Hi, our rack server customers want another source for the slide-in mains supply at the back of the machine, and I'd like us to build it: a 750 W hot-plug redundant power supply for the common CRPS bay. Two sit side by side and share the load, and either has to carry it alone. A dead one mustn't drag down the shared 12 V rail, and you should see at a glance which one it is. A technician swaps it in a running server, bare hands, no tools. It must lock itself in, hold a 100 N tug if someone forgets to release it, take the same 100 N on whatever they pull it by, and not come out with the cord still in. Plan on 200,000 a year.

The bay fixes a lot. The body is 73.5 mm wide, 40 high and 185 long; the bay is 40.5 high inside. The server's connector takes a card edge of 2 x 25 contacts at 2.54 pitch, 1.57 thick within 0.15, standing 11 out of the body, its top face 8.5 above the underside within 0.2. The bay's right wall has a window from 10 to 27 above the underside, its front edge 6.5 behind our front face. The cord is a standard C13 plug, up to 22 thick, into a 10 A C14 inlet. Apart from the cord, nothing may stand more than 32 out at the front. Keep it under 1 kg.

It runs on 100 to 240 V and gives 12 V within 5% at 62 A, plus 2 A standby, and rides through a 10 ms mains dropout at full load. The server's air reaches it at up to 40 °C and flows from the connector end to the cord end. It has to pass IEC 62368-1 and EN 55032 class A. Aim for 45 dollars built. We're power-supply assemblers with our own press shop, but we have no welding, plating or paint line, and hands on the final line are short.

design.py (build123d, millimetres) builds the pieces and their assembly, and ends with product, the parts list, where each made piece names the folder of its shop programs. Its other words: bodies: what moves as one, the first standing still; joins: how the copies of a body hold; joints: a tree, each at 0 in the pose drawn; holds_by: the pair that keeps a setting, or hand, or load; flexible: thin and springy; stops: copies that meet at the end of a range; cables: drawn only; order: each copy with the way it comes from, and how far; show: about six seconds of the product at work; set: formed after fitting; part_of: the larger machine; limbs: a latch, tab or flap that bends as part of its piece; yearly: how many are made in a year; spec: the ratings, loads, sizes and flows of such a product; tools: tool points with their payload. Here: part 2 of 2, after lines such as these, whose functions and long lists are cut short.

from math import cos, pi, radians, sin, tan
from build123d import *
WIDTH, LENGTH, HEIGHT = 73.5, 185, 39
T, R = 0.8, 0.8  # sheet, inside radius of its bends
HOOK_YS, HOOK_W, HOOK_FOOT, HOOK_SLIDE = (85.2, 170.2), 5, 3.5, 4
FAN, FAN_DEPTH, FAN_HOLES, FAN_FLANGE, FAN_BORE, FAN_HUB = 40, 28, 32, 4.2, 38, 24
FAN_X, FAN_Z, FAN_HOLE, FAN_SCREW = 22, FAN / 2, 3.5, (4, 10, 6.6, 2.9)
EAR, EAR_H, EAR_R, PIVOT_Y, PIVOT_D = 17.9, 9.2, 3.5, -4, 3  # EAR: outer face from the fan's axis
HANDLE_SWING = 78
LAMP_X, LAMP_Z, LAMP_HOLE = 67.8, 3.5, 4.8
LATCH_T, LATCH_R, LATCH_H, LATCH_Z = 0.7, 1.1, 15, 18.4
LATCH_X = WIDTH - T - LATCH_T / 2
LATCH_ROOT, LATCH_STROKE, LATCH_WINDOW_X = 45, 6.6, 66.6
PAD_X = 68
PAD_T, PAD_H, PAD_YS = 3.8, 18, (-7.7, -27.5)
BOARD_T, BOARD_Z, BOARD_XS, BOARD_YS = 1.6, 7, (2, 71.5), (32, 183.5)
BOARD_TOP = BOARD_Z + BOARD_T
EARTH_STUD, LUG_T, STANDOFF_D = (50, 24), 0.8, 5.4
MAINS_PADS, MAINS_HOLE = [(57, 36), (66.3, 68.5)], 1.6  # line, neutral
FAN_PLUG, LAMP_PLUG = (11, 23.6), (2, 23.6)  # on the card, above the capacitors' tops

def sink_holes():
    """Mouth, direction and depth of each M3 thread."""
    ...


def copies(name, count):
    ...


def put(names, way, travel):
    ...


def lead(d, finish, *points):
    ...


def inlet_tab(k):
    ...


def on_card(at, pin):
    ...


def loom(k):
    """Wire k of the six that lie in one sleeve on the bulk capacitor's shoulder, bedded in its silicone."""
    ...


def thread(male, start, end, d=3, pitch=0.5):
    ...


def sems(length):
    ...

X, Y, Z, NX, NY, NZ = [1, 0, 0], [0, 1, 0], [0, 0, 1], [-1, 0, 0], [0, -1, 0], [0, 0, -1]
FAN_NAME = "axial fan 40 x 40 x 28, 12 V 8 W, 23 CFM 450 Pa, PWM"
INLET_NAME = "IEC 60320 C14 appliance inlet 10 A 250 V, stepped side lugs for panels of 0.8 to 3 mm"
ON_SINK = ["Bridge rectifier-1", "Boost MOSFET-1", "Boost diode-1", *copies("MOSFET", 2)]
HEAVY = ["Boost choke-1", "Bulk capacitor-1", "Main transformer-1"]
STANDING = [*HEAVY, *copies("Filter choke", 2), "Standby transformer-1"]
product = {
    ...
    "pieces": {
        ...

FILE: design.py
        "Heat sink": {"folder": "heat_sink", "material": "aluminium 6063-T6", "finish": "aluminium",
                      "threads": [thread(False, at, Vector(at) + Vector(way) * depth) for at, way, depth in sink_holes()]},
        "Fan frame": {"bought": FAN_NAME, "material": "PBT-GF30 V0", "finish": "black plastic", "grams": 28},
        "Fan rotor": {"bought": FAN_NAME, "material": "PBT-GF30 V0", "finish": "black plastic", "grams": 20},

        "Inlet": {"bought": INLET_NAME, "material": "PA6 V0", "finish": "black plastic", "grams": 8},
        "Inlet pins": {"bought": INLET_NAME, "material": "brass", "finish": "nickel", "grams": 3},
        "Lamp holder": {"bought": "snap-in panel holder for a 3 mm LED", "material": "PA6 V0", "finish": "black plastic", "grams": 0.1},
        "Status LED": {"bought": "3 mm green/amber LED 2 V 10 mA with lead and plug", "material": "epoxy", "finish": "clear", "grams": 0.2},
        "Pivot rivet": {"bought": "semi-tubular rivet 3 x 5, flat head, steel, set to a grip of 2.5", "material": "zinc steel", "finish": "zinc steel", "grams": 0.3, "set": True},
        "Wave washer": {"bought": "DIN137 M3", "finish": "stainless steel"},
        "Fan screw": {"bought": "thread-forming fan screw 4 x 10, pan head 6.6, cross recess", "material": "zinc steel", "finish": "zinc steel", "grams": 1.3,
                      "threads": [thread(True, (0, 0, 0), (0, 0, -FAN_SCREW[1]), FAN_SCREW[0], -1.4)]},
        "Cover screw": {"bought": "countersunk cross screw M3 x 4, thin 120 degree head, thread lock", "material": "zinc steel", "finish": "zinc steel",
                        "grams": 0.3, "threads": [thread(True, (0, 0, -0.75), (0, 0, -4))]},
        "Standoff": {"bought": "self-clinching standoff M3 x 7 for sheet from 0.63, barrel 5.4, hexagon head 6.4", "material": "zinc steel", "finish": "zinc steel",
                     "grams": 0.9, "threads": [thread(False, (0, 0, BOARD_Z), (0, 0, 0))]},
        "Earth lug": {"bought": "crimp ring terminal M3, 1 mm2", "material": "copper", "finish": "tin", "grams": 0.6},
        "Toothed washer": {"bought": "toothed lock washer DIN 6798 A 3.2", "material": "zinc steel", "finish": "zinc steel", "grams": 0.1},
        "Earth screw": {"bought": "ISO7045 M3x6"},
        "Board screw": sems(6),
        "Sink screw": sems(6),
        "Device screw": sems(8),
        "Bridge rectifier": {"bought": "bridge rectifier GBU 600 V 15 A, 13.5 W loss", "material": "epoxy", "finish": "black plastic", "grams": 4},
        "Boost diode": {"bought": "SiC diode 650 V 8 A, insulated TO-220, 3 W loss", "material": "epoxy", "finish": "black plastic", "grams": 2},
        "Boost MOSFET": {"bought": "MOSFET 650 V 0.045 ohm, TO-220 full pack, 8 W loss", "material": "epoxy", "finish": "black plastic", "grams": 2},
        "MOSFET": {"bought": "MOSFET 600 V 0.12 ohm, TO-220 full pack, 2.5 W loss", "material": "epoxy", "finish": "black plastic", "grams": 2},
        "Filter choke": {"bought": "common-mode choke 2 x 3 mH 10 A, toroid 20", "material": "ferrite and copper", "finish": "copper", "grams": 16},
        "Boost choke": {"bought": "boost choke 290 uH (180 uH at 12 A) 10 A, 60 turns of 1.0 on a High Flux powder toroid 23.6 x 14.4 x 14, taped",
                        "material": "iron powder and copper", "finish": "copper", "grams": 53},
        "Bulk capacitor": {"bought": "electrolytic capacitor 390 uF 450 V, 25 x 45, leads bent", "material": "aluminium", "finish": "#2a2320 plastic", "grams": 36},
        "Main transformer": {"bought": "LLC transformer 16:1+1, 130 uH, with resonant inductor 20 uH, 35 mm ferrite, reinforced insulation", "material": "ferrite and copper", "finish": "#c9a227 plastic", "grams": 105},
        "Standby transformer": {"bought": "flyback transformer EF20, 12.4 V 2.5 A and 14 V bias, reinforced insulation", "material": "ferrite and copper", "finish": "#c9a227 plastic", "grams": 14},
        # The header's pins stand in a black plastic strip
        "Control header": {"bought": "board-to-board connector, right-angle pin header 2 x 11, 2.54", "material": "brass", "finish": "tin", "grams": 2},
        "Fan fuse": {"bought": "surface-mount fuse 2 A, 6.1 x 2.7 x 2.7, breaks 300 A at 32 V DC", "material": "ceramic", "finish": "white plastic", "grams": 0.1},
    },
    "bodies": {"case": [], "handle": ["Handle bail-1", "Handle grip-1"], "rotor": ["Fan rotor-1"]},
    "joins": [
        ["Base-1", "Latch-1", "stake"], ["Cover-1", "Earthing spring-1", "stake"],  # four more rivets join the base's own walls
        ["Latch tab-1", "Latch-1", "overmould"], ["Handle grip-1", "Handle bail-1", "overmould"],
        ["Guard disc-1", "Base-1", "glue"], ["Roof liner-1", "Cover-1", "glue"], ["Sink liner-1", "Heat sink-1", "glue"],
        ["Lamp holder-1", "Base-1", "snap"], ["Status LED-1", "Lamp holder-1", "press"], *[[name, "Base-1", "glue"] for name in copies("Thermal pad", 3)],
        *[[name, "Base-1", "press"] for name in copies("Standoff", 6)],  # clinched
        *[[name, "Main board-1", "solder"] for name in (*ON_SINK, *STANDING, "Control header-1")],
        ["Control header-1", "Control card-1", "solder"], ["Fan fuse-1", "Control card-1", "solder"],
        *[[name, "Main board-1", "glue"] for name in HEAVY],
    ],
    "joints": [
        {"name": "handle", "type": "hinge", "on": "case", "moves": "handle", "at": [FAN_X, PIVOT_Y, FAN_Z], "axis": NX,
         "range": [-HANDLE_SWING, HANDLE_SWING], "holds_by": ["Wave washer-1", "Handle bail-1"]},  # and the second washer
        {"name": "fan", "type": "hinge", "on": "case", "moves": "rotor", "at": [FAN_X, T, FAN_Z], "axis": Y},
    ],
    # The blade bends along its length and doesn't hinge; at the stop its teeth have moved in by 3.6
    "limbs": [{"name": "latch", "of": "Latch-1", "box": [[PAD_X - 3, PAD_YS[1], 0], [WIDTH + 5, LATCH_ROOT, HEIGHT]],
               "at": [LATCH_X, LATCH_ROOT, LATCH_Z], "axis": NZ, "range": [0, LATCH_STROKE], "with": ["Latch tab-1"]}],
    # The grip lands on both fan screws of that side
    "stops": [{"joint": "handle", "at": HANDLE_SWING, "between": ["Handle grip-1", "Fan screw-2"]},
              {"joint": "handle", "at": -HANDLE_SWING, "between": ["Handle grip-1", "Fan screw-1"]},
              {"joint": "latch", "at": LATCH_STROKE, "between": ["latch", "Inlet-1"]}],

    # Line, neutral and earth are long enough to be soldered and sleeved before the inlet drops into its notch.
    # Fan and lamp leads cross the mains side in a sleeve of reinforced insulation, and end in plugs
    "cables": [
        lead(2.2, "brown plastic", (inlet_tab(0), Y), ((62, 29.5, 15), X), ((67, 32, 21), Z), ((62, 34, 26), NX), ((MAINS_PADS[0][0], 35, 20), NZ),
             ((*MAINS_PADS[0], BOARD_TOP), NZ)),
        lead(2.2, "blue plastic", (inlet_tab(1), Y), ((63, 36, 31), [0.3, 1, 0]), ((MAINS_PADS[1][0], 60, 30), Y), ((*MAINS_PADS[1], BOARD_TOP), NZ)),
        lead(2.2, "#7fb52a plastic", (inlet_tab(2), Y), ((48, 29.5, 21), NX), ((45, 29.5, 16), NZ), ((52, 29.5, 11), X), ((66, 27, 9), NY),
             ((EARTH_STUD[0] + 12, EARTH_STUD[1], BOARD_Z + 1.8), NX)),
        *[lead(1, colour, ((FAN_X + 18, T + FAN_DEPTH, 30 + k), Y), *loom(k), (on_card(FAN_PLUG, 2 * k - 3), X))
          for k, colour in enumerate(("black plastic", "red plastic", "yellow plastic", "blue plastic"))],
        *[lead(1, colour, ((LAMP_X + s, 8.9, LAMP_Z), Y), ((66 + s / 2, 20, 12), Z), ((64 + s / 2, 26, 34), [-0.4, 1, 0]), *loom(k), (on_card(LAMP_PLUG, s), X))
          for k, s, colour in ((4, -1, "white plastic"), (5, 1, "orange plastic"))],  # green is kept for earth
    ],
    "order": [
        put("Base-1", Z, 50),
        put(copies("Standoff", 6), NZ, 10),
        {"group": "blade", "steps": [put("Latch-1", Z, 20), put("Latch tab-1", NY, 20)]},  # moulded on
        {"put": ["@blade"], "path": [[-5, 0, 0], [-5, -72, 0]]},  # then the base's rivets are flared
        put("Guard disc-1", NY, 10),
        {"group": "handle", "steps": [put("Handle bail-1", Z, 20), put("Handle grip-1", NY, 20)]},  # moulded on
        put("@handle", NY, 20),
        put("Wave washer-1", X, 5), put("Wave washer-2", NX, 5), put("Pivot rivet-1", NX, 10), put("Pivot rivet-2", X, 10),
        put("Lamp holder-1", NY, 15), put("Status LED-1", Y, 10),
        {"put": ["Liner-1"], "path": [[0, 0, BOARD_Z - 0.7], [0, 160, BOARD_Z - 0.7]]},
        put(copies("Thermal pad", 3), Z, 40),
        {"group": "sink", "steps": [put("Heat sink-1", Z, 10), put(ON_SINK, X, 10), put(copies("Device screw", 5), X, 12)]},
        {"group": "control", "steps": [put("Control card-1", Z, 10), put("Fan fuse-1", NX, 10), put("Control header-1", NX, 10)]},
        {"group": "board", "steps": [put("Main board-1", Z, 10), put("@sink", Z, 40), put(copies("Sink screw", 3), NZ, 10),
                                     put("@control", Z, 40), put(STANDING, Z, 40), put("Sink liner-1", Z, 10)]},
        {"put": ["@board"], "path": [[0, 0, 3.5], [0, 170, 3.5]]},
        put(copies("Board screw", 5), Z, 40),
        put("Earth lug-1", Z, 40), put("Toothed washer-1", Z, 40), put("Earth screw-1", Z, 40),
        put(["Inlet-1", "Inlet pins-1"], Z, 40),
        put(["Fan frame-1", "Fan rotor-1"], Z, 45),
        put(copies("Fan screw", 4), NY, 15),
        {"group": "cover", "steps": [put("Cover-1", Z, 10), put("Earthing spring-1", NZ, 10), put("Roof liner-1", NZ, 10)]},
        {"put": ["@cover"], "path": [[0, HOOK_SLIDE, 0], [0, HOOK_SLIDE, 40]]},
        put("Cover screw-1", Z, 10),
    ],
    "show": [{"light": True, "seconds": 0.5}, {"move": {"fan": 1440}, "seconds": 2, "steady": True},
             {"move": {"handle": 70}, "seconds": 1}, {"move": {"handle": 0}, "seconds": 1},
             {"move": {"latch": LATCH_STROKE}, "seconds": 0.8}, {"move": {"latch": 0}, "seconds": 0.7}],
    "spec": {
        "volts": 230, "watts": 750,  # 100 to 240 V go in, 750 W come out
        "mates": [["Base-1", "CRPS"], ["Inlet-1", "C14"], ["Fan frame-1", "fan 40"]],
        "swap": {"pull": NY, "grip": "Handle grip-1", "release": "latch", "tools": False},  # the cord comes out first
        "air": {"in": Y, "watts": 80, "rise": 15},
        "loads": [{"on": "Handle grip-1", "newtons": 100, "way": NY}],
    },
}
